Subject: Motorized camera slider, request for a design

Hello,

We sell camera supports to film makers and time-lapse photographers. They need a short motorized slider that moves a camera sideways and pans it, then repeats the move exactly. Existing sliders with useful travel are too long for a camera bag.

On a table it should travel at least 180 mm, on a tripod at least 350 mm. With the battery on it must stay within 480 x 120 x 80 mm and 2.5 kg. It should slide at up to 150 mm/s in every position, and pan without a stop at up to half a turn a second.

Cameras weigh up to 3 kg on a table, 2 kg on a level tripod and 1.5 kg with the slider upright on a tripod. On a table, a tilted head can put the camera's centre 75 mm to one side, and the slider must not tip. Upright, users balance the camera to within 30 mm of the pan axis.

Users set positions on the slider itself or by pushing the camera by hand. With the power off, they must be able to lock both movements.

It has to fit what our customers own: ball heads and tripods with 3/8-16 UNC threads, 1/4-20 UNC accessories, a 3.5 mm shutter plug, and USB-C for charging. It runs on 7.4 V NP-F camcorder batteries. The slim one has a 70.8 x 38.4 mm base, is 21.6 mm thick and holds 3500 mAh; it should last 2.5 hours. We can lend you packs to measure.

It is used indoors and outdoors in dry weather, from 0 to 40 °C. We expect to sell 1,500 a year. This is a premium product: feel and precision come before cost, but it must be sensible to build at that volume.

Regards

## Design

**Twice the travel from one short rail**

The length limit decides the layout. A plain slider needs its travel, plus its carriage, plus its ends. In my layout, with the battery, the last two take about 235 mm, so 350 mm of travel would make it some 585 mm long. The limit is 480.

So I use two carriages on one frame. The camera rides on the upper one and the tripod holds the lower one. They move equally in opposite directions. On a table the frame stands on its feet, the lower carriage runs free, and the camera travels 200 mm. On a tripod the frame advances 200 mm and the camera another 200 mm on the frame.

A 2 mm lead screw would have to turn at 4,500 rpm for 150 mm/s, and nobody could push the camera by hand. Two racks on a shared pinion would couple the carriages. But with the pinion in the middle, a rack would reach 200 mm from it at the end of travel, and the open frame has only 150 mm each way. A closed toothed belt does both jobs: one run is clamped to the upper carriage, the other to the lower. It stands on edge between the rails, 6 mm wide with 3 mm pitch and 270 teeth.

**What the belt has to pull**

The worst case is upright, with the lower carriage fixed. The camera then rises twice as far as the frame, so the belt carries twice the camera side plus the frame. I allow 0.6 kg for the upper carriage and 1.25 kg for the frame. With 1.5 kg of camera that is 9.81 x (2 x 2.1 + 1.25) = 53 N. I design for a 2 kg camera, 63 N.

The motor is a flat brushless servo, rated 0.12 Nm and 1200 rpm unloaded. The belt pulley has 24 teeth, 72 mm a turn and 11.46 mm pitch radius. Driven directly, it would give only 10 N. A 15 to 115 gear pair gives 0.12 x 7.67 / 0.01146 = 80 N before friction, and 1200 / 7.67 / 60 x 72 = 188 mm/s unloaded. A 15 to 1 reduction would pull harder but reach only 96 mm/s. The pair can be driven backwards, so moves can be taught by hand. About 112 degrees of wrap keeps seven belt teeth in mesh.

**Rails and rollers**

Each rail is one 6063 extrusion, 13 x 24 mm and 366 mm long, with an upper and a lower V track on its inner face and a channel on top. Extruding gives both tracks and the channel in one pass. Hard anodising protects the tracks.

Each carriage has four acetal-tyred rollers on 4 x 11 x 4 mm ball bearings, 64 mm apart along the rail. They are loaded most on a tripod at full reach: 2.6 kg at 200 mm and the frame's centre at about 170 mm give 7.2 Nm. That is about 56 N a roller, and 66 N with its share of the weight; I count on 70 N. The bearing's static rating is 350 N. The far rollers sit on a bar that two set screws push outward until the play is gone; clamp screws then hold it.

**A pan drive inside the rail's height**

A 20 mm motor layer between carriage and disc would raise the stud from 68 to 88 mm, over the limit. So the pan motor hangs under the carriage between the belt runs, 0.7 mm clear of the belt teeth. It drives a stainless spindle through 15 to 135 teeth: 0.1 x 9 = 0.9 Nm before friction. A 2 kg camera 30 mm off the axis needs 0.59 Nm.

Two ball bearings 15 mm apart carry the spindle. A 3 kg camera 75 mm aside loads each with 29.4 x 75 / 15.2 = 145 N. The upper end of the spindle is the 3/8-16 stud.

**Power without a trailing cable**

A cable to a moving carriage catches on things. Instead, a nickel-silver strip lies in each rail's top channel, 4 mm below the rail's top, and a two-armed bronze wiper runs on it. Commands go by radio. At 40 °C the 338 mm polycarbonate liner grows about 0.14 mm more than the rail at each end, so it sits on foam tape.

**Locking it**

A red knob at the far end presses a rubber-lined shoe on both return idlers. It lifts 0.5 mm clear, squeezes the lining by 0.6 mm, then seats on a boss, which limits its push. Whether the idlers' single bearings bear that push with the thickest lining must be worked out. A small brass thumb screw, in a block on the carriage, clamps the pan disc's rim. A slide in a notch would lock the pan at one angle only; the clamp holds it at any. A 2 kg camera 30 mm off the axis turns the disc with 0.59 Nm. At a friction of 0.2 that takes 0.59 / 0.2 / 0.0295 = 100 N on the rim. Fingers that turn the M4 thread with 0.15 Nm press with about 0.15 / 0.2 / 0.004 = 188 N, which holds 1.1 Nm. Brass is softer than the anodised rim and doesn't scratch it.

**Making 1,500 a year**

Blocks, carriages and bars are milled from 6061 and anodised, which asks for round inside corners and few set-ups. Spindle, disc and knobs are turned. The gears are hobbed from quenched and tempered steel; the pinion's teeth are shifted, because 15 plain teeth would be undercut. Flat plates are laser-cut, and rubber parts are cut with steel-rule dies.

The control housing, screen cover and battery dock are PC-ABS mouldings. They need several side features each, and a metal box would shield the radio. Motors, belt, bearings, screen, battery, level and screws are bought.

**Getting an endless belt in**

1. Press the pulley's axle into the drive block. Fit tape, liner and strip in the rails, and screw the rails on.
2. Run in the two finished carriages from the open end.
3. Fit the tensioner, backed off, and the end base with its idlers. Loop the belt, then fit the end block with its brake.
4. Only now fit the housing. Its apron hangs 2 mm above the belt and would bar its way. The pulley has no lower flange and slips into the slack belt.
5. Set the rollers, tension the belt and clamp the carriages to it.
6. Fit motor, board, cover, dock, battery and feet.

**Check against the brief**

The self-closing brake, shutter receiver, wider feet, faster slide drive and accessory washer that this list calls for aren't in the model below, and hold up its release.

- Travel: met, 200 mm on a table and 400 mm on a tripod.
- Size: met, 436 x 115 x 68 mm with the slim battery.
- Mass: met as drawn, 2.17 kg; the missing parts may add at most 0.33 kg.
- 3 kg on a table, 75 mm aside: met standing still. All four feet stand with their outer edge 51 mm from the centre, so it tips at about 51 x (1 + 2.17 / 3) = 88 mm, and nearer 84 as the rubber gives. Panning half a turn a second adds an outward pull of 3 x 3.14 x 3.14 x 0.075 = 2.2 N. That tips it if the camera's centre is over (84 - 75) x 29.4 / 2.2 = 120 mm above the table, as a ball head may put it, so the feet must stand wider. Feet between the rails, with their edge at 36.7 mm, would let it tip at 36.7 x (1 + 2.17 / 3) = 63 mm. Reaching 75 would put a 16 mm foot 4 mm over the edge of a block that ends at the rails, so the drive block reaches out under them.
- 2 kg on a level tripod: to be tested. The 45 degree flanks turn 70 N along a roller's axis into as much across it, its single bearing takes the tilt as well, and the acetal tyres may creep.
- 1.5 kg upright: 80 N against 53 N before friction; to be tested.
- 150 mm/s: expected in level use with a well-charged pack, from 188 mm/s unloaded at 7.4 V. A pack run down to 6 V leaves 188 x 6 / 7.4 = 152 mm/s before any load, so a faster motor winding or another gear ratio has to be found. Upright with the lower carriage held, the full load takes two thirds of the motor's rated torque before friction. The camera itself then moves at twice the belt's speed, so 150 mm/s needs only 150 / 2 / 72 x 60 x 7.67 = 479 rpm, 40% of the unloaded speed. Upright on the end base's socket the frame stands still, and the camera needs 958 rpm, 80% of the unloaded speed, but only 2.1 x 9.81 x 0.01146 / 7.67 = 0.031 Nm before friction. Both are to be tested.
- Pan: missed with a shutter cable plugged in: its socket is on the frame, so the cable would wind up. The socket must move to a small radio receiver that turns with the camera; its circuit, its own power and its place have to be worked out. Without a cable there is no stop while the clamp is open. 467 degrees a second unloaded; speed under load to be tested. The gears leave about 0.2 degrees of play here and 0.05 mm in the slide, so how exactly a move repeats is to be tested.
- 2.5 hours: 3.5 Ah / 1.2 A = 2.9 h in level use, an estimate to be tested, also at 0 °C, where a pack gives less. With both motors at full torque, 3 A, it is 1.2 h: missed. The self-closing brake may add only 3.5 / 2.5 - 1.2 = 0.2 A in level use; whether one opens on so little must be checked. Full torque would then take at least 3.2 x 2.5 = 8 Ah, so I ask the buyer whether a thicker pack may serve there.
- Locking with the power off: provided by hand, for the slide at any place and for the pan at any angle. The pan clamp should hold 1.1 Nm against 0.59 Nm; to be tested. The brake should hold about 230 N of belt pull, or 90 N with the thinnest lining; to be tested. Nothing closes by itself, so on a slope both knobs must be turned before switching off. With a flat battery the camera would drop: missed. The slide motor needs a spring-closed brake that current opens, for well over 63 x 0.01146 / 7.67 = 0.094 Nm; room for it has to be found.
- Setting by hand or on the screen: provided; the push force is to be tested.
- Threads and USB-C socket: met; charging is to be tested. The 3.5 mm shutter socket must move, as said under pan. The accessory face lies 1 mm behind the rail, so a foot over 15 mm across needs a washer, which isn't in the model yet and must be added; one over 30 mm would meet the pan knob.
- Battery fit: to be tested. Sockets, slots and catch recess must be gauged on a real pack before the moulds are cut.
- Dry use, 0 to 40 °C: to be tested. Only the bearings are shielded, the pan motor hangs open under the carriage, and its board has a lid below but open sides.
- Cost: not costed; whether it is sensible to build at 1,500 a year must be reckoned before release.

design.py (build123d, millimetres) builds the pieces and their assembly, and ends with product, the parts list, where each made piece names the folder of its shop programs. Its other words: bodies: what moves as one, the first standing still; joins: how the copies of a body hold; joints: a tree, each at 0 in the pose drawn; after: joints that move first; holds_by: the pair that keeps a setting, or hand, or load; stops: copies that meet at the end of a range; loops: pins that close a linkage; couples: gears, screws, belts and cables; followers: pushed along until they touch; springs: their two ends; cables: drawn only; order: each copy with the way it comes from, and how far; show: about six seconds of the product at work; bends: pressed aside as the other moves; in_place: wound, tied or threaded where it sits; carries: the load of its use; yearly: how many are made in a year; spec: the ratings, loads, sizes and flows of such a product; aside: pushed off its place meanwhile. Part 1 of 3:

FILE: design.py
"""Two-axis motorized camera slider. X runs along the rails from their drive end, heights are from the floor."""
from math import acos, atan2, cos, degrees, pi, radians, sin, tan

from build123d import *


# Threads
UNC_3_8, UNC_1_4 = 9.525, 6.35  # 3/8-16 UNC for head and tripod, 1/4-20 UNC for accessories
STI_3_8, STI_1_4, STI_L = 11.6, 8, 9.5  # the threads that take their wire inserts
PITCH = {2: 0.4, 2.5: 0.45, 3: 0.5, 4: 0.7, 6: 1, UNC_1_4: 25.4 / 20, STI_1_4: 25.4 / 20, UNC_3_8: 25.4 / 16, STI_3_8: 25.4 / 16}
CORE = {2: 1.6, 2.5: 2.05, 3: 2.5, 4: 3.3, 6: 5, UNC_1_4: 5.1, STI_1_4: 6.7, UNC_3_8: 8, STI_3_8: 9.9}
CLEAR = {2: 2.4, 2.5: 2.9, 3: 3.4, 4: 4.5}
SUNK_HEAD = 2.24  # ISO 10642, times the thread
BLOCK_THREAD, END_THREAD, CAP_THREAD, BODY_THREAD, ROLLER_THREAD, KNOB_TAP = 7.5, 8.5, 5, 7, 7.1, 5.7  # depths

# Rails
RAIL_L, RAIL_IN, RAIL_OUT, RAIL_Z0, RAIL_Z1, RAIL_EDGE = 366, 41, 54, 16, 40, 1
TRACK_LOW, TRACK_HIGH, TRACK_DEPTH, TRACK_MOUTH = 21, 31.5, 3, 7.6
CHANNEL_Y, CHANNEL_W, CHANNEL_Z = 47.5, 6, 34
RAIL_SCREW_Z, DRIVE_SCREW_X, END_SCREW_X = (TRACK_LOW + TRACK_HIGH) / 2, (12.5, 25), (344, 361)
CAP_L, CAP_SCREW_X = 25, 354
STRIP_X, STRIP_L, STRIP_W, STRIP_T, LINER_H = 2, 338, 3, 0.5, 1.5  # power track in the channel
TAPE_W, TAPE_T = 5, 0.5  # foam tape under the liner lets it grow more than the rail
LINER_Z = CHANNEL_Z + TAPE_T
TAG_X, TAG_H, TAG_R = 7, 4.5, 1.5  # each strip's end is bent up as a solder tag

# Carriages on their rollers
CAMERA_X, TRIPOD_X, TRAVEL = 88, 284, (-2, 198)
ROLLER_X, ROLLER_Y, TYRE_D, TYRE_W, TYRE_FLAT, TYRE_LIP_D = 32, 36, 15, 7, 2.6, 9.6
TYRE_SQUEEZE = 0.05  # preload in the track
ROLLER_SPACER, SHIM, SPACER_D = 7.5, 0.5, 6
ROLLER_BEARING, IDLER_BEARING = (4, 11, 4, 6.2), (4, 13, 5, 6.9)  # 694 and 624: bore, outside, width, inner ring
TOP_BEARING, LOW_BEARING = (15, 24, 5, 17.9), (10, 19, 5, 12.9)  # 6802 and 6800
IDLER_BORE, LOW_BORE, TOP_BORE = IDLER_BEARING[1] - 0.015, LOW_BEARING[1] + 0.01, TOP_BEARING[1] + 0.01  # N7, H7 and H7 seats
LOW_SEAT, TOP_SEAT = LOW_BEARING[0] + 0.01, TOP_BEARING[0] + 0.01  # m5 on the spindle
TIP_ROOM = (5.6, 1)  # over the far rollers' screws
BAR_T, BAR_PLAY, PUSH_X, PUSH_L = 6, 0.6, 15, 8  # the far rollers sit on a bar, which two set screws push out to take up the play
UPPER_BAR_Y, LOWER_BAR_Y = (29.5, 49.5), (22, 40.5)

# HTD 3M belt and its wheels
BELT_PITCH, BELT_W, BELT_Z, BELT_LAND, BELT_BACK, TOOTH_H, TOOTH_D = 3, 6, 23.5, 0.38, 0.85, 1.2, 1.74
PULLEY_TEETH, WHEEL_Y, PULLEY_X, TENSION_X, IDLER_X = 24, 13.5, 4, 15, 350.5
PITCH_R = PULLEY_TEETH * BELT_PITCH / 2 / pi
BELT_Y = WHEEL_Y + PITCH_R
WHEELS = [(PULLEY_X, WHEEL_Y), (IDLER_X, WHEEL_Y), (IDLER_X, -WHEEL_Y), (TENSION_X, -WHEEL_Y)]
FLOOR_Z, WHEEL_SPACER, FLANGE_D, FLANGE_T, TREAD_W, LIP_D = 18.5, 2.5, 25, 1, 6.6, 10
GROOVE_D, GROOVE_DEPTH, GROOVE_FLARE, TIP_R = 1.96, 1.25, 15, 0.25  # HTD 3M groove: bottom, depth, angle of the flanks, rounded tips
HUB_D, RING_T, STAKE = 17, 0.91, (0.5, 0.3)  # an idler's lower flange is a ring under a staked rim, so wide and high
PULLEY_D = round(2 * (PITCH_R - BELT_LAND), 2)
GROOVE_R = (PULLEY_D + GROOVE_D) / 2 - GROOVE_DEPTH
JAW_L, JAW_W, JAW_END, JAW_SQUEEZE, JAW_BOLT, JAW_SCREW = 21, 9, 3.5, 0.2, (7.25, -5.3), (3, 5.8)
JAW_GROOVE, JAW_SEAT, CLAMP_T, CLAMP_H, UPPER_JAW_X = (1.9, 0.8), (5, 2), 2.28, 13, -32.5

# Slide drive
MODULE, PINION_TEETH, GEAR_TEETH, SHIFT, BACKLASH, GEAR_Z, GEAR_W, PINION_W = 0.4, 15, 115, 0.3, 0.05, 31, 4, 5
MOTOR_X = PULLEY_X - MODULE * (PINION_TEETH + GEAR_TEETH) / 2
MOTOR_D, MOTOR_H, MOTOR_SHAFT, MOTOR_PILOT, MOTOR_BOLT_R = 42, 16, 3, 12, 11
PLATE_Z, PLATE_T, SHAFT_FLAT, PINION_PLAY = 36, 3.04, 1.2, 0.02
MOTOR_THREADS = [(0, MOTOR_BOLT_R), (-MOTOR_BOLT_R, 0), (0, -MOTOR_BOLT_R)]
MOTOR_BOLTS = [(MOTOR_X + x, WHEEL_Y + y) for x, y in MOTOR_THREADS]
PLATE_BOLTS, AXLE_D, AXLE_L = [(-4, -19.5), (-4, -27.5)], 4, 30
AXLE_BORE = AXLE_D - 0.03  # the h6 axle is tight in the block, and a push fit in the pulley's bearings

# Drive block
BLOCK_X0, BLOCK_X1, BLOCK_Y, BLOCK_TOP, RIM_Y, RIM_Z, TRAY_Y = -8, 30, 53, 43, 50.2, 45, 33
FOOT_D, FOOT_H = 16, 9
FEET = [(x, s * 44.3) for x in (20, 353) for s in (-1, 1)]  # they meet the table up to 51 from the middle
HOUSING_BOLTS = [(-4.5, -43.5), (24, -37), (24, 37), (-4.5, 43.5)]
WIRE_HOLES, WIRE_D, TAG_WINDOW = [(11, -45), (11, 45)], 4, (2, 16, 42.5, 49.5)
SIDE_HOLE = (-4.5, 27.5, 2.5, 4)  # x, z, diameter, depth
TENSION_RANGE, NUT_D, NUT_Z, NUT_BOSS, DRAW_Z, DRAW_L = (TENSION_X - 3, TENSION_X + 2), 12, 12, 6.5, 15.5, 10
BIG_WASHER = (12, 4.3, 1)

# End block, its base and the brake knob
END_X0, END_ARC, BASE_ARC, CEILING_Z, VEE_Z, VEE = 331.5, (325, 21), (328, 20), 31, 37, (37, 20)
BASE_Z, LEG_Y, WING_X, WING_NOTCH = 13, 25, 341, (351, 362, 11.5)
BASE_BOLTS, BASE_SEAT = [(x, y) for x in (336.5, 352.5) for y in (-35.5, 35.5)], (6, 3.5)
UPRIGHT_X, UPRIGHT_Y, UPRIGHT_Z0, UPRIGHT_Z = 356, 7.5, 5, 11.7  # boss with the 3/8-16 UNC socket for upright mounting
BUMPER, BUMPER_R = (6, 10, 15), 1.5
KNOB_X, KNOB_Z, KNOB_D, KNOB_H, KNOB_ROUND, KNOB_THREAD, KNOB_BOSS = 355.5, 42, 20, 10.5, 3, 6, 10
FLUTES, FLUTE_D, FLUTE_DEPTH, KNOB_RELIEF, KNOB_DIMPLE = 10, 3.2, 0.4, (4.6, 2), (5, 0.5)
SHOE, SHOE_T, SHOE_SEAT, SHOE_LIFT, LINING_T, LINING_HOLE, SPIGOT_D, SPIGOT_L = (15, 44, 3.5), 3.7, (4.6, 1.4), 0.5, 3, 6, 3.2, 2.4
LINING_SQUEEZE = 0.6  # 40 Shore A; lift and squeeze are each more than the sheet's thickness strays
BOSS_Z = KNOB_Z - SHOE_LIFT - LINING_SQUEEZE  # the knob seats here, and can press no harder
SHOE_Z = round(BELT_Z + TREAD_W / 2 + FLANGE_T + SHOE_LIFT + LINING_T + SHOE_T, 1)  # its top

# Camera carriage, x from its middle
BODY_X, BODY_Y, BODY_R, BODY_Z0, BODY_EDGE, DECK_Z, FIELD_Z = 43, 53, 5, 41, 53, 55, 57
NOSE, ARROW_X, RING_R, FAR_TAIL, NEAR_TAIL = (57, 7), 25.5, 35.5, (-45, -22, 25), (-32, -16, -30)
LEVEL, LEVEL_D, LEVEL_H, LEVEL_Z = (-33.5, -42), 13, 5, 51
SIDE_Z, ACCESSORY_X, ACCESSORY_DEPTH, PIN_SPAN, SPARE_X = 47.5, -18.5, 8, 7.5, 30.5
CONTACT_X, HOLDER, HOLDER_Z, HOLDER_SCREW_X, HOLDER_PILOT, DUCT_X, DUCT_W, DUCT_H = 35, (10, 5, 10.5), 39.3, 2.5, 7, 40, 3.4, 3
WIPER_T, WIPER_W, WIPER_ARM_W, WIPER_ROOT, WIPER_SLOPE, WIPER_TOE, WIPER_R = 0.3, 4.4, 2.5, 6, 20, 2.5, 1.5
UPPER_BOLTS, UPPER_SEAT_D, UPPER_SEAT_Z = [(x, y) for x in (-22, 22) for y in (33.5, 45.5)], 5.6, 55.5
UPPER_TAB = (21, 9, 38.5, 56.8)  # length, width, y, top
LOCK_W, LOCK_Y0, LOCK_Y1, LOCK_Z0, LOCK_TOP, LOCK_BOLTS = 24, -51, -36, 54, 61.4, [(-7.5, -43.5), (7.5, -43.5)]  # stays below what stands on the disc
PAN_KNOB_Y, PAN_KNOB_Z, PAN_KNOB_D, PAN_KNOB_H, PAN_THREAD, PAN_LIFT = -54.5, 58.4, 12, 6, 4, 0.5  # clamps the disc's rim

# Pan axis
DISC_D, DISC_Z0, DISC_Z1, DISC_EDGE, PAD_D, PAD_BORE, PAD_T, STUD_TOP = 59, 57.5, 61, 1.5, 53, 31, 1, 68
NECK_D, NECK_Z, COLLAR_D, SHOULDER_D, SPINDLE_Z = 12, 60.5, 19, 12.5, 35
STUD_DIMPLE = (3, 1)
STUD_RELIEF, KNURL, LEAD_IN = (7.4, 2.4), 0.08, 0.6  # a knurled seat stands so much over its hole, and starts with a taper
TOP_BEARING_Z, LOW_BEARING_Z = 50.7, 35.5
PAN_TEETH, PAN_GEAR_Z, PAN_ANGLE, PAN_MOTOR_D, PAN_MOTOR_H = 135, 42.5, 9, 36, 20  # the motor hangs between the belt's runs
PAN_MOTOR_AT = tuple(MODULE * (PINION_TEETH + PAN_TEETH) / 2 * f(radians(PAN_ANGLE)) for f in (cos, sin))
GEAR_ROOM_D, GEAR_ROOM_Z, PINION_ROOM_D = MODULE * PAN_TEETH + 2, PAN_GEAR_Z + GEAR_W + 1, 10
WAVE_WASHER = (23.6, 20.6, 0.6)  # preloads both bearings: outside, bore, fitted height
WASHER_Z = TOP_BEARING_Z + TOP_BEARING[2]
MAGNET_D, MAGNET_H = 6, 2.5  # magnetised across
CUP_R, CUP_Z, CUP_ROOF, CUP_BOSS, CUP_EAR, CUP_SPIGOT, CUP_PAD = 29, 32, 38, (23, 34.5), 3, 1, 16
CUP_HOLE, CUP_WIRES, BUSH_D, CUP_BITE = 2.7, (26, -19.5), 5, ((-26, 20), 6.5)  # the bite clears the belt's jaw
CUP_BOLTS = [(x, y) for x in (-18.5, 18.5) for y in (-25.5, 25.5)]
CUP_POSTS, CUP_POST_D, POST_THREAD, LID_HOLE = [(-6, -24), (-6, 24), (-22, 4)], 6, 5.7, 5.4
PAN_BOARD, RADIO_TONGUE = (-21, 10.5, 28.5), (-42.5, -26.5, -1)  # the tongue holds the antenna out in free air
PAN_BOARD_T, LID_T = 1, 1

# Tripod carriage, x from its middle
SLED_X, SLED_Y, SLED_Z0, SLED_Z1, SOLE_Z, SOLE_X, SOLE_Y = 42.5, 53, 10, 15.5, 5.5, 34, (-42, 21)
SLED_EDGE, SLOT_X, SLOT_Y, SLOT_W, SLOT_DEPTH, SOCKET_SPAN = 0.8, (8, 34), 10.5, 7, 4, 15
LOWER_BOLTS, LOWER_TAB, JAW_POCKET_Z = [(-33, 26), (33, 26)], (18, 7, 27, 16.5), 13.5

# Control unit
CASE_X0, CASE_X1, CASE_Y, CASE_Z0, CASE_Z1, WALL, DRAFT = -53, 30, 50, 7, 57, 2.4, 1
BELLY, LEDGE_T, LEDGE_Y, APRON_Z = (-37, -24, 17), 2, 39.5, 28.5
TOP_Z, TOP_T, TOP_ROUND, SEAM_X = 60, 2, 4, -32.5
SCREEN, BUTTON_X, BUTTON_Y, BUTTON_D, BUTTON_STROKE = (-23, 19, -19.5, 42), (-17.5, 13.5), -35.5, 12, 0.25
USB_X, USB_MOUTH, COVER_SCREW, CASE_BEVEL = -21, -49.6, (18, 48.5), 0.8
BUTTON_PLAY, INSERT_D, INSERT_L = 0.4, 3, 3
BOARD_Z, BOARD_T, SWITCH_H = BLOCK_TOP + LEDGE_T, 1.6, 5
BOARD_TOP, USB_L, BOARD_HOLE = BOARD_Z + BOARD_T, 8.7, 3.2
USB_Z = BOARD_TOP + 1.6
BATTERY_PADS, TRACK_PADS = [(-34.8, -39), (-39, -39)], [(4, -36.5), (14, 37)]  # plus, minus
JACK_X, JACK_Z, JACK_BUSH, JACK_BODY, JACK_NUT = -22, 29, (6, 4.5), (8, 12), (8, 2)  # 3.5 mm shutter socket in the far wall
MOTOR_PLUG, DISPLAY_PLUG, JACK_PLUG, PAN_PLUGS = (6, 13.5), (22.5, 14), (5, 34), [(5.5, -19.5), (5.5, 19.5)]
SENSOR, SENSOR_D, SENSOR_L, SENSOR_PAD = (-15, 28), 3, 4, (-20.5, -15.5)  # a thermistor in the bay's floor touches the battery
DOCK_T, TONGUE, DOCK_SCREWS = 2, (-42, 11, 52, 1.2), [(y, z) for y in (-45.6, 45.6) for z in (20, 41)]
POST_T, POST_Y, POST_Z, POST_POCKETS, PILOT_D, RIB_T = 6, 43.4, 45, [(9.5, 17), (23, 38)], 1.7, 1.8
PACK_X, PACK_Y, PACK_Z, BAY_PLAY, BAY_WALL = -48, 36, 33, 0.2, 1.8  # the battery's base, contact end and middle

# Sony NP-F (L series) fitting. No drawing of it is published: gauge sockets, slots and recess on a pack before the mould is cut
PACK_L, PACK_W, PACK_T, PACK_SLIDE = 70.8, 38.4, 21.6, 6  # NP-F550
PIN_PITCH, PIN_D, PIN_X, PIN_OUT = 31, 2.5, PACK_X - 2.8, 4  # the two sockets lie in the corners of its end face
LUG_X, LUG_Y, LUG_L, LUG_PLAY = (PACK_X - 2.9, PACK_X - 1.5), (-24, 18), 5, 0.25  # slots in its sides
HOOK, HOOK_OUT = (31, 42, 3.6, 4), 2  # recess in its base

# Contacts and latch of the dock
PIN_HOLE, PIN_WAY, PIN_TAIL = PIN_D + 0.3, PIN_D + 0.5, 2  # the pins float, to find their sockets
PIN_COLLAR, PIN_GROOVE, CLIP = (3.5, 0.8), (1.9, 0.15, 0.7), (4.5, 0.5)  # the collar takes the battery's push, a clip in the groove its pull
LATCH, LATCH_D, LATCH_OUT, LATCH_STROKE = (42.5, 52), 6, -57.5, 2.4
HOOK_RAMP, LATCH_WEB = 3, 1.8
BAY_BACK, NOTCH_X, LATCH_SEAT = PACK_X + BAY_WALL, BLOCK_X0 - 0.2, LATCH_OUT + 2
RIB_X = BAY_BACK + LATCH_WEB + LATCH_STROKE + 0.05  # seats the latch's spring and stops the latch

# Springs: wire, outside, fitted length
LATCH_SPRING = (0.4, 3, RIB_X - LATCH_SEAT - 0.05)

UP, DOWN, NEAR, FAR, LEFT, RIGHT = (0, 0, 1), (0, 0, -1), (0, -1, 0), (0, 1, 0), (-1, 0, 0), (1, 0, 0)
ON, UNDER = (Align.CENTER, Align.CENTER, Align.MIN), (Align.CENTER, Align.CENTER, Align.MAX)
CUT = Mode.SUBTRACT


# Features

def level(z):
    return Plane.XY.offset(z)


def at(x, y, z, way=UP):
    """A place on a face that looks the given way."""
    return Plane((x, y, z), z_dir=way).location


def places(points, z, way=UP):
    return [at(x, y, z, way) for x, y in points]


def span(x0, x1, y0, y1, r=0, mode=Mode.ADD):
    """A rectangle between limits, with round corners."""
    with Locations(((x0 + x1) / 2, (y0 + y1) / 2)):
        size = abs(x1 - x0), abs(y1 - y0)
        return RectangleRounded(*size, r, mode=mode) if r else Rectangle(*size, mode=mode)


def block(x0, x1, y0, y1, z0, z1, mode=Mode.ADD):
    with Locations(((x0 + x1) / 2, (y0 + y1) / 2, (z0 + z1) / 2)):
        Box(abs(x1 - x0), abs(y1 - y0), abs(z1 - z0), mode=mode)


def outline(*points, mode=Mode.ADD):
    """A polygon, whichever way round its corners are given."""
    turn = sum(a[0] * b[1] - a[1] * b[0] for a, b in zip(points, points[1:] + points[:1]))
    Polygon(*(points if turn > 0 else points[::-1]), align=None, mode=mode)


def corners(sketch, *points):
    return [sketch.vertices().sort_by_distance((*point, 0))[0] for point in points]


def holes(where, d, depth):
    with Locations(*where):
        Cylinder(d / 2, depth, align=UNDER, mode=CUT)


def tapped(where, d, depth):
    """Blind threads; their core holes go two pitches deeper."""
    holes(where, d, depth)
    holes(where, CORE[d], depth + 2 * PITCH[d])


def countersunk(where, d, depth):
    holes(where, CLEAR[d], depth)
    with Locations(*where):
        Cone(d / 2, SUNK_HEAD * d / 2, (SUNK_HEAD - 1) * d / 2, align=UNDER, mode=CUT)


def turned(*profile):
    """A body of revolution from (diameter, z) corners; a third number rounds its corner."""
    with BuildPart() as part:
        with BuildSketch(Plane.XZ) as half:
            outline(*[(d / 2, z) for d, z, *_ in profile])
            for d, z, r in [corner for corner in profile if len(corner) == 3]:
                fillet(corners(half, (d / 2, z)), r)
        revolve(axis=Axis.Z)
    return part.part


def tube(d, bore, length):
    return turned((bore, 0), (d, 0), (d, length), (bore, length))


def bent(points, thickness, width, r):
    """A strip along (x, z) corners of its middle line, bent at an inner radius."""
    with BuildPart() as strip:
        with BuildSketch(Plane.XZ):
            with BuildLine():
                FilletPolyline(*points, radius=r + thickness / 2)
            trace(line_width=thickness)
        extrude(amount=width / 2, both=True)
    return strip.part


def knurled(d, start, end):
    """Corners of a knurled seat, from the tapered end that goes in first."""
    return [(d - LEAD_IN / 2, start), (d + KNURL, start + (LEAD_IN if end > start else -LEAD_IN)), (d + KNURL, end)]


# Frame

def rail_section():
    """Section of the far rail, as (y, z)."""
    with BuildSketch() as section:
        span(RAIL_IN, RAIL_OUT, RAIL_Z0, RAIL_Z1)
        chamfer(section.vertices(), RAIL_EDGE)
        span(CHANNEL_Y - CHANNEL_W / 2, CHANNEL_Y + CHANNEL_W / 2, CHANNEL_Z, RAIL_Z1, mode=CUT)
        for z in (TRACK_LOW, TRACK_HIGH):
            mouth, root = TRACK_MOUTH / 2, TRACK_MOUTH / 2 - TRACK_DEPTH
            outline((RAIL_IN, z - mouth), (RAIL_IN + TRACK_DEPTH, z - root), (RAIL_IN + TRACK_DEPTH, z + root), (RAIL_IN, z + mouth), mode=CUT)
    return section.sketch


def rail_screws(side, xs=DRIVE_SCREW_X + END_SCREW_X, y=RAIL_OUT):
    return [at(x, side * y, RAIL_SCREW_Z, (0, side, 0)) for x in xs]


def make_rail(side):
    with BuildPart() as rail:
        with BuildSketch(Plane.YZ):
            add(rail_section() if side > 0 else rail_section().mirror(Plane.YZ))
        extrude(amount=RAIL_L, dir=RIGHT)
        countersunk(rail_screws(side), 3, RAIL_OUT - RAIL_IN)
        tapped([at(CAP_SCREW_X, side * CHANNEL_Y, CHANNEL_Z)], 2, CAP_THREAD)
    return rail.part


def make_rail_cap():
    with BuildPart() as cap:
        block(RAIL_L - CAP_L - CAP_SCREW_X, RAIL_L - CAP_SCREW_X, -CHANNEL_W / 2 + 0.1, CHANNEL_W / 2 - 0.1, 0, RAIL_Z1 - CHANNEL_Z)
        countersunk([at(0, 0, RAIL_Z1 - CHANNEL_Z)], 2, RAIL_Z1 - CHANNEL_Z)
    return cap.part

def liner_section():
    with BuildSketch() as section:
        span(-CHANNEL_W / 2 + 0.1, CHANNEL_W / 2 - 0.1, 0, LINER_H)
        span(-STRIP_W / 2 - 0.05, STRIP_W / 2 + 0.05, LINER_H - STRIP_T, LINER_H, mode=CUT)
    return section.sketch


def make_strip_liner():
    with BuildPart() as liner:
        with BuildSketch(Plane.YZ):
            add(liner_section())
        extrude(amount=STRIP_L)
    return liner.part


STRIP_RUN = STRIP_X + STRIP_L - TAG_X


def make_power_strip():
    return bent([(0, TAG_H), (0, STRIP_T / 2), (STRIP_RUN, STRIP_T / 2)], STRIP_T, STRIP_W, TAG_R)


def draw_screw(x):
    return at(x, -WHEEL_Y, DRAW_Z, RIGHT)

def make_tension_nut():  # the tension idler's foot; it slides in the block
    top = FLOOR_Z + WHEEL_SPACER
    return turned((4, NUT_Z), (NUT_D, NUT_Z), (NUT_D, FLOOR_Z), (NUT_BOSS, FLOOR_Z), (NUT_BOSS, top), (4, top))


def make_drive_block():
    with BuildPart() as part:
        with BuildSketch(level(FOOT_H)) as plan:
            span(BLOCK_X0, BLOCK_X1, -BLOCK_Y, BLOCK_Y)
            chamfer(plan.vertices(), 1)
        extrude(amount=RIM_Z - FOOT_H)
        chamfer(part.edges().filter_by(Axis.X).group_by(Axis.Z)[-1], RIM_Z - BLOCK_TOP)
        block(BLOCK_X0, BLOCK_X1, -RIM_Y, RIM_Y, BLOCK_TOP, RIM_Z, CUT)
        for side in (-1, 1):  # seats of the rails; the block reaches out under them, to the feet
            with BuildSketch(Plane.XZ.offset(-side * RAIL_IN)):
                span(-1.2, BLOCK_X1 + 5, RAIL_Z0 - 1.2, RAIL_Z1 + 1.2, 3.5)
            extrude(amount=BLOCK_Y - RAIL_IN, dir=(0, side, 0), mode=CUT)
            tapped(rail_screws(side, DRIVE_SCREW_X, RAIL_IN), 3, RAIL_IN - TRAY_Y)
            holes([at(SIDE_HOLE[0], side * BLOCK_Y, SIDE_HOLE[1], (0, side, 0))], *SIDE_HOLE[2:])
        block(BLOCK_X0, BLOCK_X1, -TRAY_Y, TRAY_Y, PLATE_Z, BLOCK_TOP, CUT)
        with BuildSketch(level(FLOOR_Z)) as tray:  # leaves a post for the motor plate
            span(BLOCK_X0 - 5, BLOCK_X1, -TRAY_Y, TRAY_Y)
            span(BLOCK_X0 - 5, 0, -TRAY_Y, -15.5, mode=CUT)
            fillet(corners(tray, (0, -TRAY_Y)), 5.5)
            fillet(corners(tray, (0, -15.5)), 3)
        extrude(amount=PLATE_Z - FLOOR_Z, mode=CUT)
        holes([at(PULLEY_X, WHEEL_Y, BLOCK_TOP)], MODULE * GEAR_TEETH + 3, BLOCK_TOP - GEAR_Z + 1)
        holes([at(PULLEY_X, WHEEL_Y, FLOOR_Z)], AXLE_BORE, FLOOR_Z - FOOT_H)
        for z, width in ((FOOT_H, CLEAR[4]), (NUT_Z, NUT_D + 0.2)):  # a set screw pushes the idler's nut along, a screw from below clamps it
            with BuildSketch(level(z)):
                SlotCenterPoint((sum(TENSION_RANGE) / 2, -WHEEL_Y), (TENSION_RANGE[1], -WHEEL_Y), width)
            extrude(amount=FLOOR_Z - z, mode=CUT)
        holes([draw_screw(BLOCK_X1)], 3, BLOCK_X1 - TENSION_RANGE[1])
        tapped(places(PLATE_BOLTS, PLATE_Z), 3, BLOCK_THREAD)
        tapped(places(HOUSING_BOLTS, BLOCK_TOP), 3, BLOCK_THREAD)
        with BuildSketch(level(BLOCK_TOP)):  # the strips' tags are soldered through these windows
            span(*TAG_WINDOW, 3.3)
            mirror(about=Plane.XZ)
        extrude(amount=RAIL_Z1 - BLOCK_TOP, mode=CUT)
    return part.part


def shoe_plan(play=0):
    length, width, r = SHOE
    with BuildSketch() as plan:
        RectangleRounded(length + 2 * play, width + 2 * play, r + play)
    return plan.sketch


def make_end_block():
    wide, narrow = VEE
    rise = RAIL_Z1 - VEE_Z
    with BuildPart() as part:
        block(END_X0, RAIL_L, -RAIL_IN, RAIL_IN, FLOOR_Z, RAIL_Z1)
        with BuildSketch(level(RAIL_Z1)):  # the vee runs out at both ends
            outline((END_X0 - (RAIL_L - END_X0), 2 * wide - narrow), (END_X0 - (RAIL_L - END_X0), narrow - 2 * wide),
                    ((3 * RAIL_L - END_X0) / 2, (wide - 3 * narrow) / 2), ((3 * RAIL_L - END_X0) / 2, (3 * narrow - wide) / 2))
        extrude(amount=-rise, taper=45, mode=CUT)
        with Locations((KNOB_X, 0, VEE_Z)):
            Cylinder(KNOB_BOSS / 2, BOSS_Z - VEE_Z, align=ON)
        holes([at(END_ARC[0], 0, RAIL_Z1)], 2 * END_ARC[1], RAIL_Z1 - FLOOR_Z)
        with BuildSketch(level(FLOOR_Z)):  # room for the idlers
            span(END_X0 - 10, RAIL_L - 2, -30, 30, 8)
        extrude(amount=CEILING_Z - FLOOR_Z, mode=CUT)
        extrude(Pos(KNOB_X, 0, CEILING_Z) * shoe_plan(0.2), SHOE_Z - CEILING_Z, mode=CUT)  # keeps the brake shoe from turning
        holes([at(KNOB_X, 0, BOSS_Z)], KNOB_THREAD, BOSS_Z - SHOE_Z)
        tapped(places(BASE_BOLTS, FLOOR_Z, DOWN), 3, BLOCK_THREAD)
        for side in (-1, 1):
            tapped(rail_screws(side, END_SCREW_X, RAIL_IN), 3, END_THREAD)
    return part.part


UPRIGHT, UPRIGHT_RELIEF = at(RAIL_L, 0, UPRIGHT_Z, RIGHT), UPRIGHT_Z + UNC_3_8 / 2 + 0.3


def make_end_base():
    with BuildPart() as part:
        with BuildSketch(level(FOOT_H)) as plan:
            span(END_X0, RAIL_L, -RAIL_IN + 0.2, RAIL_IN - 0.2)
            span(WING_X, RAIL_L, -BLOCK_Y, BLOCK_Y, 2)
            fillet(corners(plan, (WING_X, RAIL_IN), (WING_X, -RAIL_IN)), 3.5)
            with Locations((BASE_ARC[0], 0)):
                Circle(BASE_ARC[1], mode=CUT)
        extrude(amount=FLOOR_Z - FOOT_H)
        block(END_X0, RAIL_L, -LEG_Y, LEG_Y, FOOT_H, BASE_Z, CUT)
        block(UPRIGHT_X, RAIL_L, -UPRIGHT_Y, UPRIGHT_Y, UPRIGHT_Z0, BASE_Z)
        with BuildSketch(level(BASE_Z)):  # the tap runs out here
            span(END_X0, UPRIGHT_X, -UPRIGHT_Y - 1, UPRIGHT_Y + 1, 3.5)
        extrude(amount=UPRIGHT_RELIEF - BASE_Z, mode=CUT)
        holes([UPRIGHT], UNC_3_8, RAIL_L - UPRIGHT_X)
        for side in (-1, 1):  # wings under the rails, each with a strap notch
            block(END_X0, RAIL_L, side * (RAIL_IN - 0.2), side * BLOCK_Y, RAIL_Z0, FLOOR_Z, CUT)
            with BuildSketch(level(WING_NOTCH[2])):
                span(*WING_NOTCH[:2], side * (RAIL_IN + 3), side * (BLOCK_Y + 5), 3.5)
            extrude(amount=RAIL_Z0 - WING_NOTCH[2], mode=CUT)
        holes(places(WHEELS[1:3], FLOOR_Z), 4, FLOOR_Z - BASE_Z)
        holes(places(BASE_BOLTS, FOOT_H, DOWN), CLEAR[3], FLOOR_Z - FOOT_H)
        holes(places(BASE_BOLTS, FOOT_H, DOWN), *BASE_SEAT)
    return part.part


def make_bumper():
    with BuildPart() as bumper:
        with BuildSketch():
            RectangleRounded(*BUMPER[1:], BUMPER_R)
        extrude(amount=BUMPER[0])
    return bumper.part


KNOB_SHOULDER = SHOE_Z - KNOB_Z
KNOB_TIP = KNOB_SHOULDER - SPIGOT_L
KNOB_STEM = [(SPIGOT_D, KNOB_TIP), (SPIGOT_D, KNOB_SHOULDER), (KNOB_THREAD - 1, KNOB_SHOULDER), (KNOB_THREAD, KNOB_SHOULDER + 0.5), (KNOB_THREAD, 0)]
KNOB_HEAD = [(KNOB_D, 0, KNOB_ROUND), (KNOB_D, KNOB_H, KNOB_ROUND)]
FLUTE_PLACES = PolarLocations((KNOB_D + FLUTE_D) / 2 - FLUTE_DEPTH, FLUTES).locations


def make_knob():
    with BuildPart() as knob:
        add(turned((0, KNOB_TIP), *KNOB_STEM, *KNOB_HEAD, (0, KNOB_H)))
        add(Pos(0, 0, -KNOB_RELIEF[1]) * tube(KNOB_THREAD + 1, *KNOB_RELIEF), mode=CUT)
        holes([at(0, 0, KNOB_H)], *KNOB_DIMPLE)
        with Locations(*FLUTE_PLACES):
            Cylinder(FLUTE_D / 2, KNOB_H, align=ON, mode=CUT)
        tapped([at(0, 0, KNOB_TIP, DOWN)], 2, KNOB_TAP)
    return knob.part


def make_brake_shoe():  # hangs on the knob's spigot and bridges both idlers
    with BuildPart() as shoe:
        extrude(shoe_plan(), SHOE_T)
        holes([at(0, 0, 0, DOWN)], SPIGOT_D + 0.1, SHOE_T)
        holes([at(0, 0, 0, DOWN)], *SHOE_SEAT)
    return shoe.part


def make_brake_lining():
    with BuildPart() as lining:
        with BuildSketch():
            add(shoe_plan())
            Circle(LINING_HOLE / 2, mode=CUT)
            with Locations(*[(x - KNOB_X, y) for x, y in WHEELS[1:3]]):
                Circle(LIP_D / 2, mode=CUT)
        extrude(amount=LINING_T)
    return lining.part


# Slide drive

TREAD, IDLER_END, IDLER_SEAT = TREAD_W / 2, TREAD_W / 2 + FLANGE_T, IDLER_BEARING[2] / 2  # from the middle of the belt
GEAR_SEAT, PULLEY_SEAT, RING_Z = GEAR_Z - BELT_Z, 3 * IDLER_SEAT, -TREAD - RING_T
RIM_BORE = HUB_D - 2 * STAKE[0]
STAKED_RIM = [(RIM_BORE, RING_Z - STAKE[1]), (HUB_D + 2 * STAKE[0], RING_Z - STAKE[1]), (HUB_D + 2 * STAKE[0], RING_Z), (HUB_D, RING_Z)]


def tread_plan():
    """A toothed wheel with a groove on +x."""
    r, flare = GROOVE_D / 2, radians(GROOVE_FLARE)
    foot, mouth = [(GROOVE_R - r * sin(flare) + s * cos(flare), r * cos(flare) + s * sin(flare)) for s in (0, 1)]
    with BuildSketch() as groove:
        with BuildLine():
            ThreePointArc(foot, (GROOVE_R - r, 0), (foot[0], -foot[1]))
            Polyline(foot, mouth, (mouth[0], -mouth[1]), (foot[0], -foot[1]))
        make_face()
    with BuildSketch() as plan:
        Circle(PULLEY_D / 2)
        with PolarLocations(0, PULLEY_TEETH):
            add(groove.sketch, mode=CUT)
        fillet([v for v in plan.vertices() if Vector(v).length > GROOVE_R], TIP_R)
    return plan.sketch


def make_idler(rim=STAKED_RIM):
    with BuildPart() as idler:
        extrude(tread_plan(), TREAD, both=True)
        add(turned((0, RING_Z), (RIM_BORE, RING_Z), *rim, (HUB_D, TREAD), (FLANGE_D, TREAD), (FLANGE_D, IDLER_END), (0, IDLER_END)))
        holes([at(0, 0, RING_Z, DOWN)], IDLER_BORE, IDLER_SEAT - RING_Z)
        holes([at(0, 0, IDLER_END)], LIP_D, IDLER_END - IDLER_SEAT)
    return idler.part


def make_idler_flange():
    return tube(FLANGE_D, HUB_D + 0.1, RING_T)


def make_drive_pulley():
    top = GEAR_SEAT + GEAR_W
    with BuildPart() as pulley:
        extrude(tread_plan(), TREAD, both=True)
        add(turned((0, top), *knurled(HUB_D, top, GEAR_SEAT), (FLANGE_D, GEAR_SEAT), (FLANGE_D, TREAD), (0, TREAD)))
        holes([at(0, 0, -TREAD, DOWN)], IDLER_BORE, TREAD + PULLEY_SEAT)
        holes([at(0, 0, top)], LIP_D, top - PULLEY_SEAT)
    return pulley.part


def shaft_section(play=0):
    """The motor's shaft with its flat, so much larger all round."""
    with BuildSketch() as section:
        Circle(MOTOR_SHAFT / 2 + play)
        span(SHAFT_FLAT + play, MOTOR_SHAFT, -MOTOR_SHAFT, MOTOR_SHAFT, mode=CUT)
    return section.sketch


def make_gear(teeth, shift, bore, width):
    """A 20 degree involute spur gear with a tooth on +x."""
    pitch = MODULE * teeth / 2
    base, root, tip = pitch * cos(radians(20)), pitch - (1.25 - shift) * MODULE, pitch + (1 + shift) * MODULE
    thickness, foot = MODULE * (pi / 2 + 2 * shift * tan(radians(20))) - BACKLASH, max(root, base)
    involute = lambda r: tan(acos(base / r)) - acos(base / r)

    def flank(r, side):
        a = side * (thickness / (2 * pitch) + involute(pitch) - involute(max(r, base)))
        return r * cos(a), r * sin(a)

    with BuildSketch() as tooth:
        with BuildLine():
            for side in (-1, 1):
                ThreePointArc(*[flank(r, side) for r in (foot, (foot + tip) / 2, tip)])
            Line(flank(tip, -1), flank(tip, 1))
            Polyline(flank(foot, -1), flank(root - 0.3, -1), flank(root - 0.3, 1), flank(foot, 1))
        make_face()
    with BuildPart() as gear:
        with BuildSketch():
            Circle(root)
            with PolarLocations(0, teeth):
                add(tooth.sketch)
            add(bore, mode=CUT)
        extrude(amount=width)
    return gear.part


def make_gear_wheel():
    return make_gear(GEAR_TEETH, -SHIFT, Circle(HUB_D / 2), GEAR_W)


def make_pan_wheel():
    return make_gear(PAN_TEETH, -SHIFT, Circle(HUB_D / 2), GEAR_W)


def make_pinion():
    return make_gear(PINION_TEETH, SHIFT, shaft_section(PINION_PLAY), PINION_W)


GEAR_CENTRES = [((MOTOR_X, WHEEL_Y), MOTOR_PILOT + 0.03), ((PULLEY_X, WHEEL_Y), AXLE_D + 0.02)]  # reamed in one jig


def make_motor_plate():
    with BuildPart() as plate:
        with BuildSketch() as plan:
            outline((MOTOR_X - 16, WHEEL_Y + 16), (PULLEY_X + 6, WHEEL_Y + 16), (PULLEY_X + 6, -8), (1, -14), (1, -32.4), (-10, -32.4), (MOTOR_X - 16, WHEEL_Y - 16))
            fillet(plan.vertices(), 4)
        extrude(amount=PLATE_T)
        for point, d in GEAR_CENTRES:
            holes([at(*point, PLATE_T)], d, PLATE_T)
        holes(places(MOTOR_BOLTS + PLATE_BOLTS, PLATE_T), CLEAR[3], PLATE_T)
    return plate.part


def belt_loop(out):
    """The belt's plan, so far outside its pitch line."""
    with BuildSketch() as loop:
        outline(*WHEELS)
        offset(amount=PITCH_R + out)
    return loop.sketch


def belt_teeth():
    """Where each tooth stands on the pitch line, and the way into the loop; the first lies in the upper jaw."""
    line = belt_loop(0).face().outer_wire()
    start, count = line.param_at_point((CAMERA_X + UPPER_JAW_X, BELT_Y, 0)), round(line.length / BELT_PITCH)
    return [(line @ u, Vector(0, 0, 1).cross(line % u)) for u in ((start + k / count) % 1 for k in range(count))]


def make_belt():
    with BuildPart() as belt:
        with BuildSketch():
            add(belt_loop(BELT_BACK))
            add(belt_loop(-BELT_LAND), mode=CUT)
            with Locations(*[Location(point + inward * (BELT_LAND + TOOTH_H - 1), degrees(atan2(inward.Y, inward.X))) for point, inward in TEETH]):
                SlotOverall(2, TOOTH_D)
        extrude(amount=BELT_W / 2, both=True)
    return belt.part


TEETH = belt_teeth()
LOWER_JAW_X = min((point for point, _ in TEETH), key=lambda p: (p - Vector(TRIPOD_X, -BELT_Y)).length).X - TRIPOD_X
WHEEL_TURNS = [next(degrees(atan2(-way.Y, -way.X)) for point, way in TEETH if (point + way * PITCH_R - Vector(wheel)).length < 0.01) for wheel in WHEELS]
JAW_FACE = BELT_BACK - JAW_SQUEEZE
UPPER_JAW, LOWER_JAW = Pos(UPPER_JAW_X, BELT_Y, BELT_Z), Pos(LOWER_JAW_X, -BELT_Y, BELT_Z) * Rot(180, 0, 0)
UPPER_JAW_H, LOWER_JAW_H = BODY_Z0 - BELT_Z, BELT_Z - JAW_POCKET_Z


def jaw_bolts(z):
    return [at(s * JAW_BOLT[0], JAW_BOLT[1], z, DOWN) for s in (-1, 1)]


def clamp_screws():
    return [at(s * JAW_SCREW[0], -JAW_W, JAW_SCREW[1], NEAR) for s in (-1, 1)]


def make_belt_jaw(height):
    """The belt's pitch line runs along x; the carriage lies at z = height."""
    width, r = JAW_GROOVE
    with BuildPart() as groove:
        block(-width / 2, width / 2, -BELT_LAND - GROOVE_DEPTH, JAW_FACE + r, -JAW_END - 2 * r, BELT_W / 2 + r)
        fillet(groove.edges(), r)
    with BuildPart() as jaw:
        block(-JAW_L / 2, JAW_L / 2, -JAW_W, JAW_FACE, -JAW_END, height)
        block(-JAW_L / 2, JAW_L / 2, -BELT_LAND, JAW_FACE, -JAW_END, JAW_END + 0.5, CUT)
        with GridLocations(BELT_PITCH, 0, JAW_L // BELT_PITCH, 1):
            add(groove.part, mode=CUT)
        holes(jaw_bolts(-JAW_END), CLEAR[2.5], height + JAW_END)
        holes(jaw_bolts(-JAW_END), *JAW_SEAT)
        holes(clamp_screws(), CLEAR[2], JAW_W + JAW_FACE)
    return jaw.part


def make_clamp_plate():
    with BuildPart() as plate:
        with BuildSketch():
            span(-JAW_L / 2, JAW_L / 2, -JAW_END, CLAMP_H - JAW_END, 1.5)
        extrude(amount=CLAMP_T)
        holes([at(s * JAW_SCREW[0], JAW_SCREW[1], CLAMP_T) for s in (-1, 1)], 2, CLAMP_T)
    return plate.part


# Carriages

NEAR_ROLLERS = [(x, -ROLLER_Y) for x in (-ROLLER_X, ROLLER_X)]
FAR_ROLLERS = [(x, ROLLER_Y) for x in (-ROLLER_X, ROLLER_X)]
BAR_Z = SOLE_Z + BAR_T


def make_roller_tyre():
    """Moulded over its bearing, with a lip on each side of it."""
    _, bore, width, _ = ROLLER_BEARING
    crest = TYRE_D + 2 * TYRE_SQUEEZE
    half = [(crest, TYRE_FLAT / 2), (crest - (TYRE_W - TYRE_FLAT), TYRE_W / 2), (TYRE_LIP_D, TYRE_W / 2), (TYRE_LIP_D, width / 2), (bore, width / 2)]
    return turned(*half, *[(d, -z) for d, z in half[::-1]])


def bar_plan(upper, play=0):
    with BuildSketch() as plan:
        reach = ROLLER_X + 4.5 + play
        span(-reach, reach, (UPPER_BAR_Y if upper else LOWER_BAR_Y)[0] - play, LOWER_BAR_Y[1] + play)
        if upper:
            span(-26 - play, 26 + play, ROLLER_Y, UPPER_BAR_Y[1] + play)
        fillet(plan.vertices(), 3.5)
    return plan.sketch


def tab_plan(tab, play=0):
    length, width, y, _ = tab
    with BuildSketch() as plan:
        with Locations((0, y)):
            RectangleRounded(length + play, width + 2 * play, 1.5 + play)
    return plan.sketch


def push_screws(y, z=0, way=FAR):
    """On the axes of a bar's set screws; z is the bar's underside."""
    return [at(x, y, z + BAR_T / 2, way) for x in (-PUSH_X, PUSH_X)]

def make_roller_bar(upper):
    """Carries the far rollers; its tab comes up through a window of the carriage."""
    z, tab, (near, far) = (BODY_Z0, UPPER_TAB, UPPER_BAR_Y) if upper else (SOLE_Z, LOWER_TAB, LOWER_BAR_Y)
    with BuildPart() as bar:
        extrude(bar_plan(upper), BAR_T)
        extrude(tab_plan(tab), tab[3] - z)
        holes(places(FAR_ROLLERS, BAR_T), 4, BAR_T)
        holes(places(UPPER_BOLTS if upper else LOWER_BOLTS, BAR_T), 2.5 if upper else 3, BAR_T)
        holes(push_screws(near, way=NEAR), 3, PUSH_L + 1)
        holes(push_screws(far), CORE[3], far - near)
    return bar.part


def body_plan():
    with BuildSketch() as plan:
        span(-BODY_X, BODY_X, -BODY_Y, BODY_Y, BODY_R)
        outline((ARROW_X, -BODY_Y), (NOSE[0], -NOSE[1]), NOSE, (ARROW_X, BODY_Y))
        fillet(corners(plan, NOSE, (NOSE[0], -NOSE[1]), (BODY_X, 27), (BODY_X, -27)), 8)
    return plan.sketch

def field_plan():
    """The raised arrow, at the foot of the body's bevel."""
    with BuildSketch() as plan:
        outline((ARROW_X, -BODY_Y), (NOSE[0], -NOSE[1]), NOSE, (ARROW_X, BODY_Y), (FAR_TAIL[0], BODY_Y), FAR_TAIL[1:], NEAR_TAIL[1:], (NEAR_TAIL[0], -BODY_Y))
        Circle(RING_R)
        fillet(corners(plan, NOSE, (NOSE[0], -NOSE[1])), 8)
        fillet(corners(plan, FAR_TAIL[1:], NEAR_TAIL[1:]), 2)
    return plan.sketch


def side_holes():
    """Plain holes in the carriage's sides: place, diameter, depth."""
    near = [(at(x, -BODY_Y, SIDE_Z, NEAR), d, depth) for x, d, depth in ((ACCESSORY_X - PIN_SPAN, 3, 3), (ACCESSORY_X + PIN_SPAN, 3, 3), (SPARE_X, 2.5, 1.5))]
    return near + [(place, 3, BODY_Y - UPPER_BAR_Y[1]) for place in push_screws(BODY_Y, BODY_Z0)]  # for the key of the bar's set screws


ACCESSORY = at(ACCESSORY_X, -BODY_Y, SIDE_Z, NEAR)
PAN_KNOB = at(0, PAN_KNOB_Y, PAN_KNOB_Z, NEAR)
CONTACTS = [(CONTACT_X, s * CHANNEL_Y) for s in (-1, 1)]
CONTACT_SCREWS = [at(CONTACT_X, s * BODY_Y, SIDE_Z, (0, s, 0)) for s in (-1, 1)]
DUCT = [((DUCT_X, -CHANNEL_Y), (DUCT_X, CHANNEL_Y)), ((DUCT_X, CUP_WIRES[1]), CUP_WIRES)]
HOLDER_TOP = HOLDER_Z + HOLDER[2]


def make_carriage_body():
    bevel = FIELD_Z - BODY_EDGE
    with BuildPart() as field:
        extrude(level(BODY_EDGE) * field_plan(), bevel, taper=45)
        extrude(level(BODY_EDGE) * body_plan(), bevel, taper=45, mode=Mode.INTERSECT)
    with BuildPart() as body:
        extrude(level(BODY_Z0) * body_plan(), BODY_EDGE - BODY_Z0)
        extrude(level(BODY_EDGE) * body_plan(), DECK_Z - BODY_EDGE, taper=45)
        add(field.part)
        under = [at(0, 0, BODY_Z0, DOWN)]  # room for the gears, and the bearing's seat
        holes(under, GEAR_ROOM_D + 0.05, GEAR_ROOM_Z - BODY_Z0)
        holes([at(*PAN_MOTOR_AT, BODY_Z0, DOWN)], PINION_ROOM_D, GEAR_ROOM_Z - BODY_Z0)
        holes(under, TOP_BORE, WASHER_Z + WAVE_WASHER[2] - BODY_Z0)
        holes(under, TOP_BEARING[1] - 2, FIELD_Z - BODY_Z0)
        extrude(level(BODY_Z0) * bar_plan(True, BAR_PLAY), BAR_T, mode=CUT)
        extrude(level(BODY_Z0) * tab_plan(UPPER_TAB, BAR_PLAY), FIELD_Z - BODY_Z0, mode=CUT)
        holes(places(FAR_ROLLERS, BODY_Z0 + BAR_T, DOWN), *TIP_ROOM)
        holes(places(UPPER_BOLTS, FIELD_Z), CLEAR[3], FIELD_Z - BODY_Z0)
        holes(places(UPPER_BOLTS, FIELD_Z), UPPER_SEAT_D, FIELD_Z - UPPER_SEAT_Z)
        with BuildSketch(level(BODY_Z0)):  # duct for the two power leads
            for a, b in DUCT:
                SlotCenterPoint(((a[0] + b[0]) / 2, (a[1] + b[1]) / 2), b, DUCT_W)
        extrude(amount=DUCT_H, mode=CUT)
        with BuildSketch(level(BODY_Z0)):  # pockets of the wipers' holders
            with Locations(*CONTACTS):
                RectangleRounded(HOLDER[0] + DUCT_W + 0.2, HOLDER[1] + 0.1, DUCT_W / 2)
        extrude(amount=HOLDER_TOP - BODY_Z0, mode=CUT)
        holes(CONTACT_SCREWS, 3, BODY_Y - CHANNEL_Y)
        tapped(places(NEAR_ROLLERS, BODY_Z0, DOWN), 4, ROLLER_THREAD)
        tapped(places(CUP_BOLTS, BODY_Z0, DOWN) + [UPPER_JAW * bolt for bolt in jaw_bolts(UPPER_JAW_H)], 2.5, BODY_THREAD)
        holes([at(*LEVEL, FIELD_Z)], LEVEL_D + 0.1, FIELD_Z - LEVEL_Z)
        with BuildSketch(level(LOCK_Z0)):  # channel of the pan lock, with room for its screw up to the disc's rim
            span(-LOCK_W / 2 - 0.1, LOCK_W / 2 + 0.1, -BODY_Y - 5, 1.5 - DISC_D / 2, 2)
        extrude(amount=FIELD_Z - LOCK_Z0, mode=CUT)
        tapped(places(LOCK_BOLTS, LOCK_Z0), 3, BODY_THREAD)
        tapped([ACCESSORY], UNC_1_4, ACCESSORY_DEPTH)
        for place, d, depth in side_holes():
            holes([place], d, depth)
    return body.part


HOLDER_SCREWS = [(s * HOLDER_SCREW_X, 0) for s in (-1, 1)]
WIPER_DROP = HOLDER_Z - WIPER_T - LINER_Z - LINER_H + (WIPER_R + WIPER_T / 2) * (1 / cos(radians(WIPER_SLOPE)) - 1)
WIPER_ARM = WIPER_DROP / sin(radians(WIPER_SLOPE))


def make_wiper_holder():
    with BuildPart() as holder:
        Box(*HOLDER, align=ON)
        holes(places(HOLDER_SCREWS, 0, DOWN), PILOT_D, HOLDER_PILOT)
    return holder.part


def wiper_plan(length):
    with BuildSketch() as plan:
        Rectangle(length, WIPER_ARM_W)
        RectangleRounded(HOLDER[0], WIPER_W, 0.5)
        with Locations(*HOLDER_SCREWS):
            Circle(CLEAR[2] / 2, mode=CUT)
    return plan.sketch


def make_wiper():
    """A leaf with two arms, each of which presses on the strip by itself with 1.2 N."""
    way = Vector(cos(radians(WIPER_SLOPE)), sin(radians(WIPER_SLOPE)))
    heel = Vector(WIPER_ROOT + WIPER_ARM * way.X, WIPER_T / 2 - WIPER_DROP)
    arm = [(p.X, p.Y) for p in (Vector(WIPER_ROOT, WIPER_T / 2), heel, heel + way * WIPER_TOE)]
    with BuildPart() as wiper:
        add(bent([(-x, z) for x, z in arm[::-1]] + arm, WIPER_T, WIPER_W, WIPER_R))
        extrude(wiper_plan(2 * arm[-1][0] + 1), 2 * WIPER_DROP, both=True, mode=Mode.INTERSECT)
    return wiper.part


PAN_TIP = PAN_KNOB_Y + DISC_D / 2 + PAN_LIFT  # from the knob's inner face
PAN_STEM = [(2.6, PAN_TIP), (2.6, PAN_TIP + 3), (PAN_THREAD, PAN_TIP + 3.7), (PAN_THREAD, -2), (3.1, -2), (3.1, 0)]


def make_pan_knob():  # of bare brass, which doesn't scratch the disc's rim
    with BuildPart() as knob:
        add(turned((0, PAN_TIP), *PAN_STEM, (PAN_KNOB_D, 0, 1), (PAN_KNOB_D, PAN_KNOB_H, 1), (0, PAN_KNOB_H)))
        with PolarLocations((PAN_KNOB_D + FLUTE_D) / 2 - FLUTE_DEPTH, FLUTES):
            Cylinder(FLUTE_D / 2, PAN_KNOB_H, align=ON, mode=CUT)
    return knob.part


def make_spring(wire, outside, length):
    return tube(outside, outside - 2 * wire, length)


def make_pan_lock():  # the block that the pan knob turns in
    with BuildPart() as lock:
        block(-LOCK_W / 2, LOCK_W / 2, LOCK_Y0, LOCK_Y1, LOCK_Z0, LOCK_TOP)
        chamfer(lock.edges().group_by(Axis.Z)[-1], 0.5)
        countersunk(places(LOCK_BOLTS, LOCK_TOP), 3, LOCK_TOP - LOCK_Z0)
        holes([at(0, LOCK_Y0, PAN_KNOB_Z, NEAR)], PAN_THREAD, LOCK_Y1 - LOCK_Y0)
    return lock.part


def disc_profile():
    boss = DISC_Z1 + PAD_T - 0.2
    return [(NECK_D, DISC_Z0), (DISC_D, DISC_Z0), (DISC_D, DISC_Z1 - DISC_EDGE), (DISC_D - 2 * DISC_EDGE, DISC_Z1), (PAD_BORE - 0.4, DISC_Z1), (PAD_BORE - 0.4, boss), (NECK_D, boss)]


def make_pan_disc():
    return turned(*disc_profile())


def make_disc_pad():
    return tube(PAD_D, PAD_BORE, PAD_T)


def spindle_profile():
    """From the magnet's end to the stud; the neck and the wheel's seat are knurled."""
    shoulder, collar = LOW_BEARING_Z + LOW_BEARING[2], PAN_GEAR_Z + GEAR_W
    return [(LOW_SEAT - 0.4, SPINDLE_Z), (LOW_SEAT, LOW_BEARING_Z), (LOW_SEAT, shoulder), (SHOULDER_D, shoulder), (SHOULDER_D, PAN_GEAR_Z),
            *knurled(HUB_D, PAN_GEAR_Z, collar), (COLLAR_D, collar), (COLLAR_D, TOP_BEARING_Z - 1), (TOP_BEARING[3] - 0.4, TOP_BEARING_Z),
            (TOP_SEAT, TOP_BEARING_Z), (TOP_SEAT, DISC_Z0 - LEAD_IN), (TOP_SEAT - 0.4, DISC_Z0),
            *knurled(NECK_D, NECK_Z, DISC_Z0)[::-1], (UNC_3_8, NECK_Z), (UNC_3_8, STUD_TOP - 1), (UNC_3_8 - 2, STUD_TOP)]


def make_spindle():
    with BuildPart() as spindle:
        add(turned((0, SPINDLE_Z), *spindle_profile(), (0, STUD_TOP)))
        add(Pos(0, 0, NECK_Z) * tube(NECK_D, *STUD_RELIEF), mode=CUT)
        holes([at(0, 0, SPINDLE_Z, DOWN)], MAGNET_D + 0.1, MAGNET_H)
        holes([at(0, 0, STUD_TOP)], *STUD_DIMPLE)
    return spindle.part


PAN_MOTOR_PLACE = Pos(*PAN_MOTOR_AT, CUP_ROOF) * Rot(0, 0, PAN_ANGLE) * Rot(0, 180, 0)
PAN_MOTOR_BOLTS = [PAN_MOTOR_PLACE * place for place in places(MOTOR_THREADS, CUP_ROOF - BODY_Z0, DOWN)]


def cup_plan():
    with BuildSketch() as plan:
        Circle(CUP_R)
        for points, r in ((CUP_BOLTS, CUP_EAR), ([PAN_MOTOR_AT], CUP_PAD), ([CUP_WIRES], BUSH_D)):
            with Locations(*points):
                Circle(r)
        offset(amount=3.3)
        offset(amount=-3.3)
    return plan.sketch
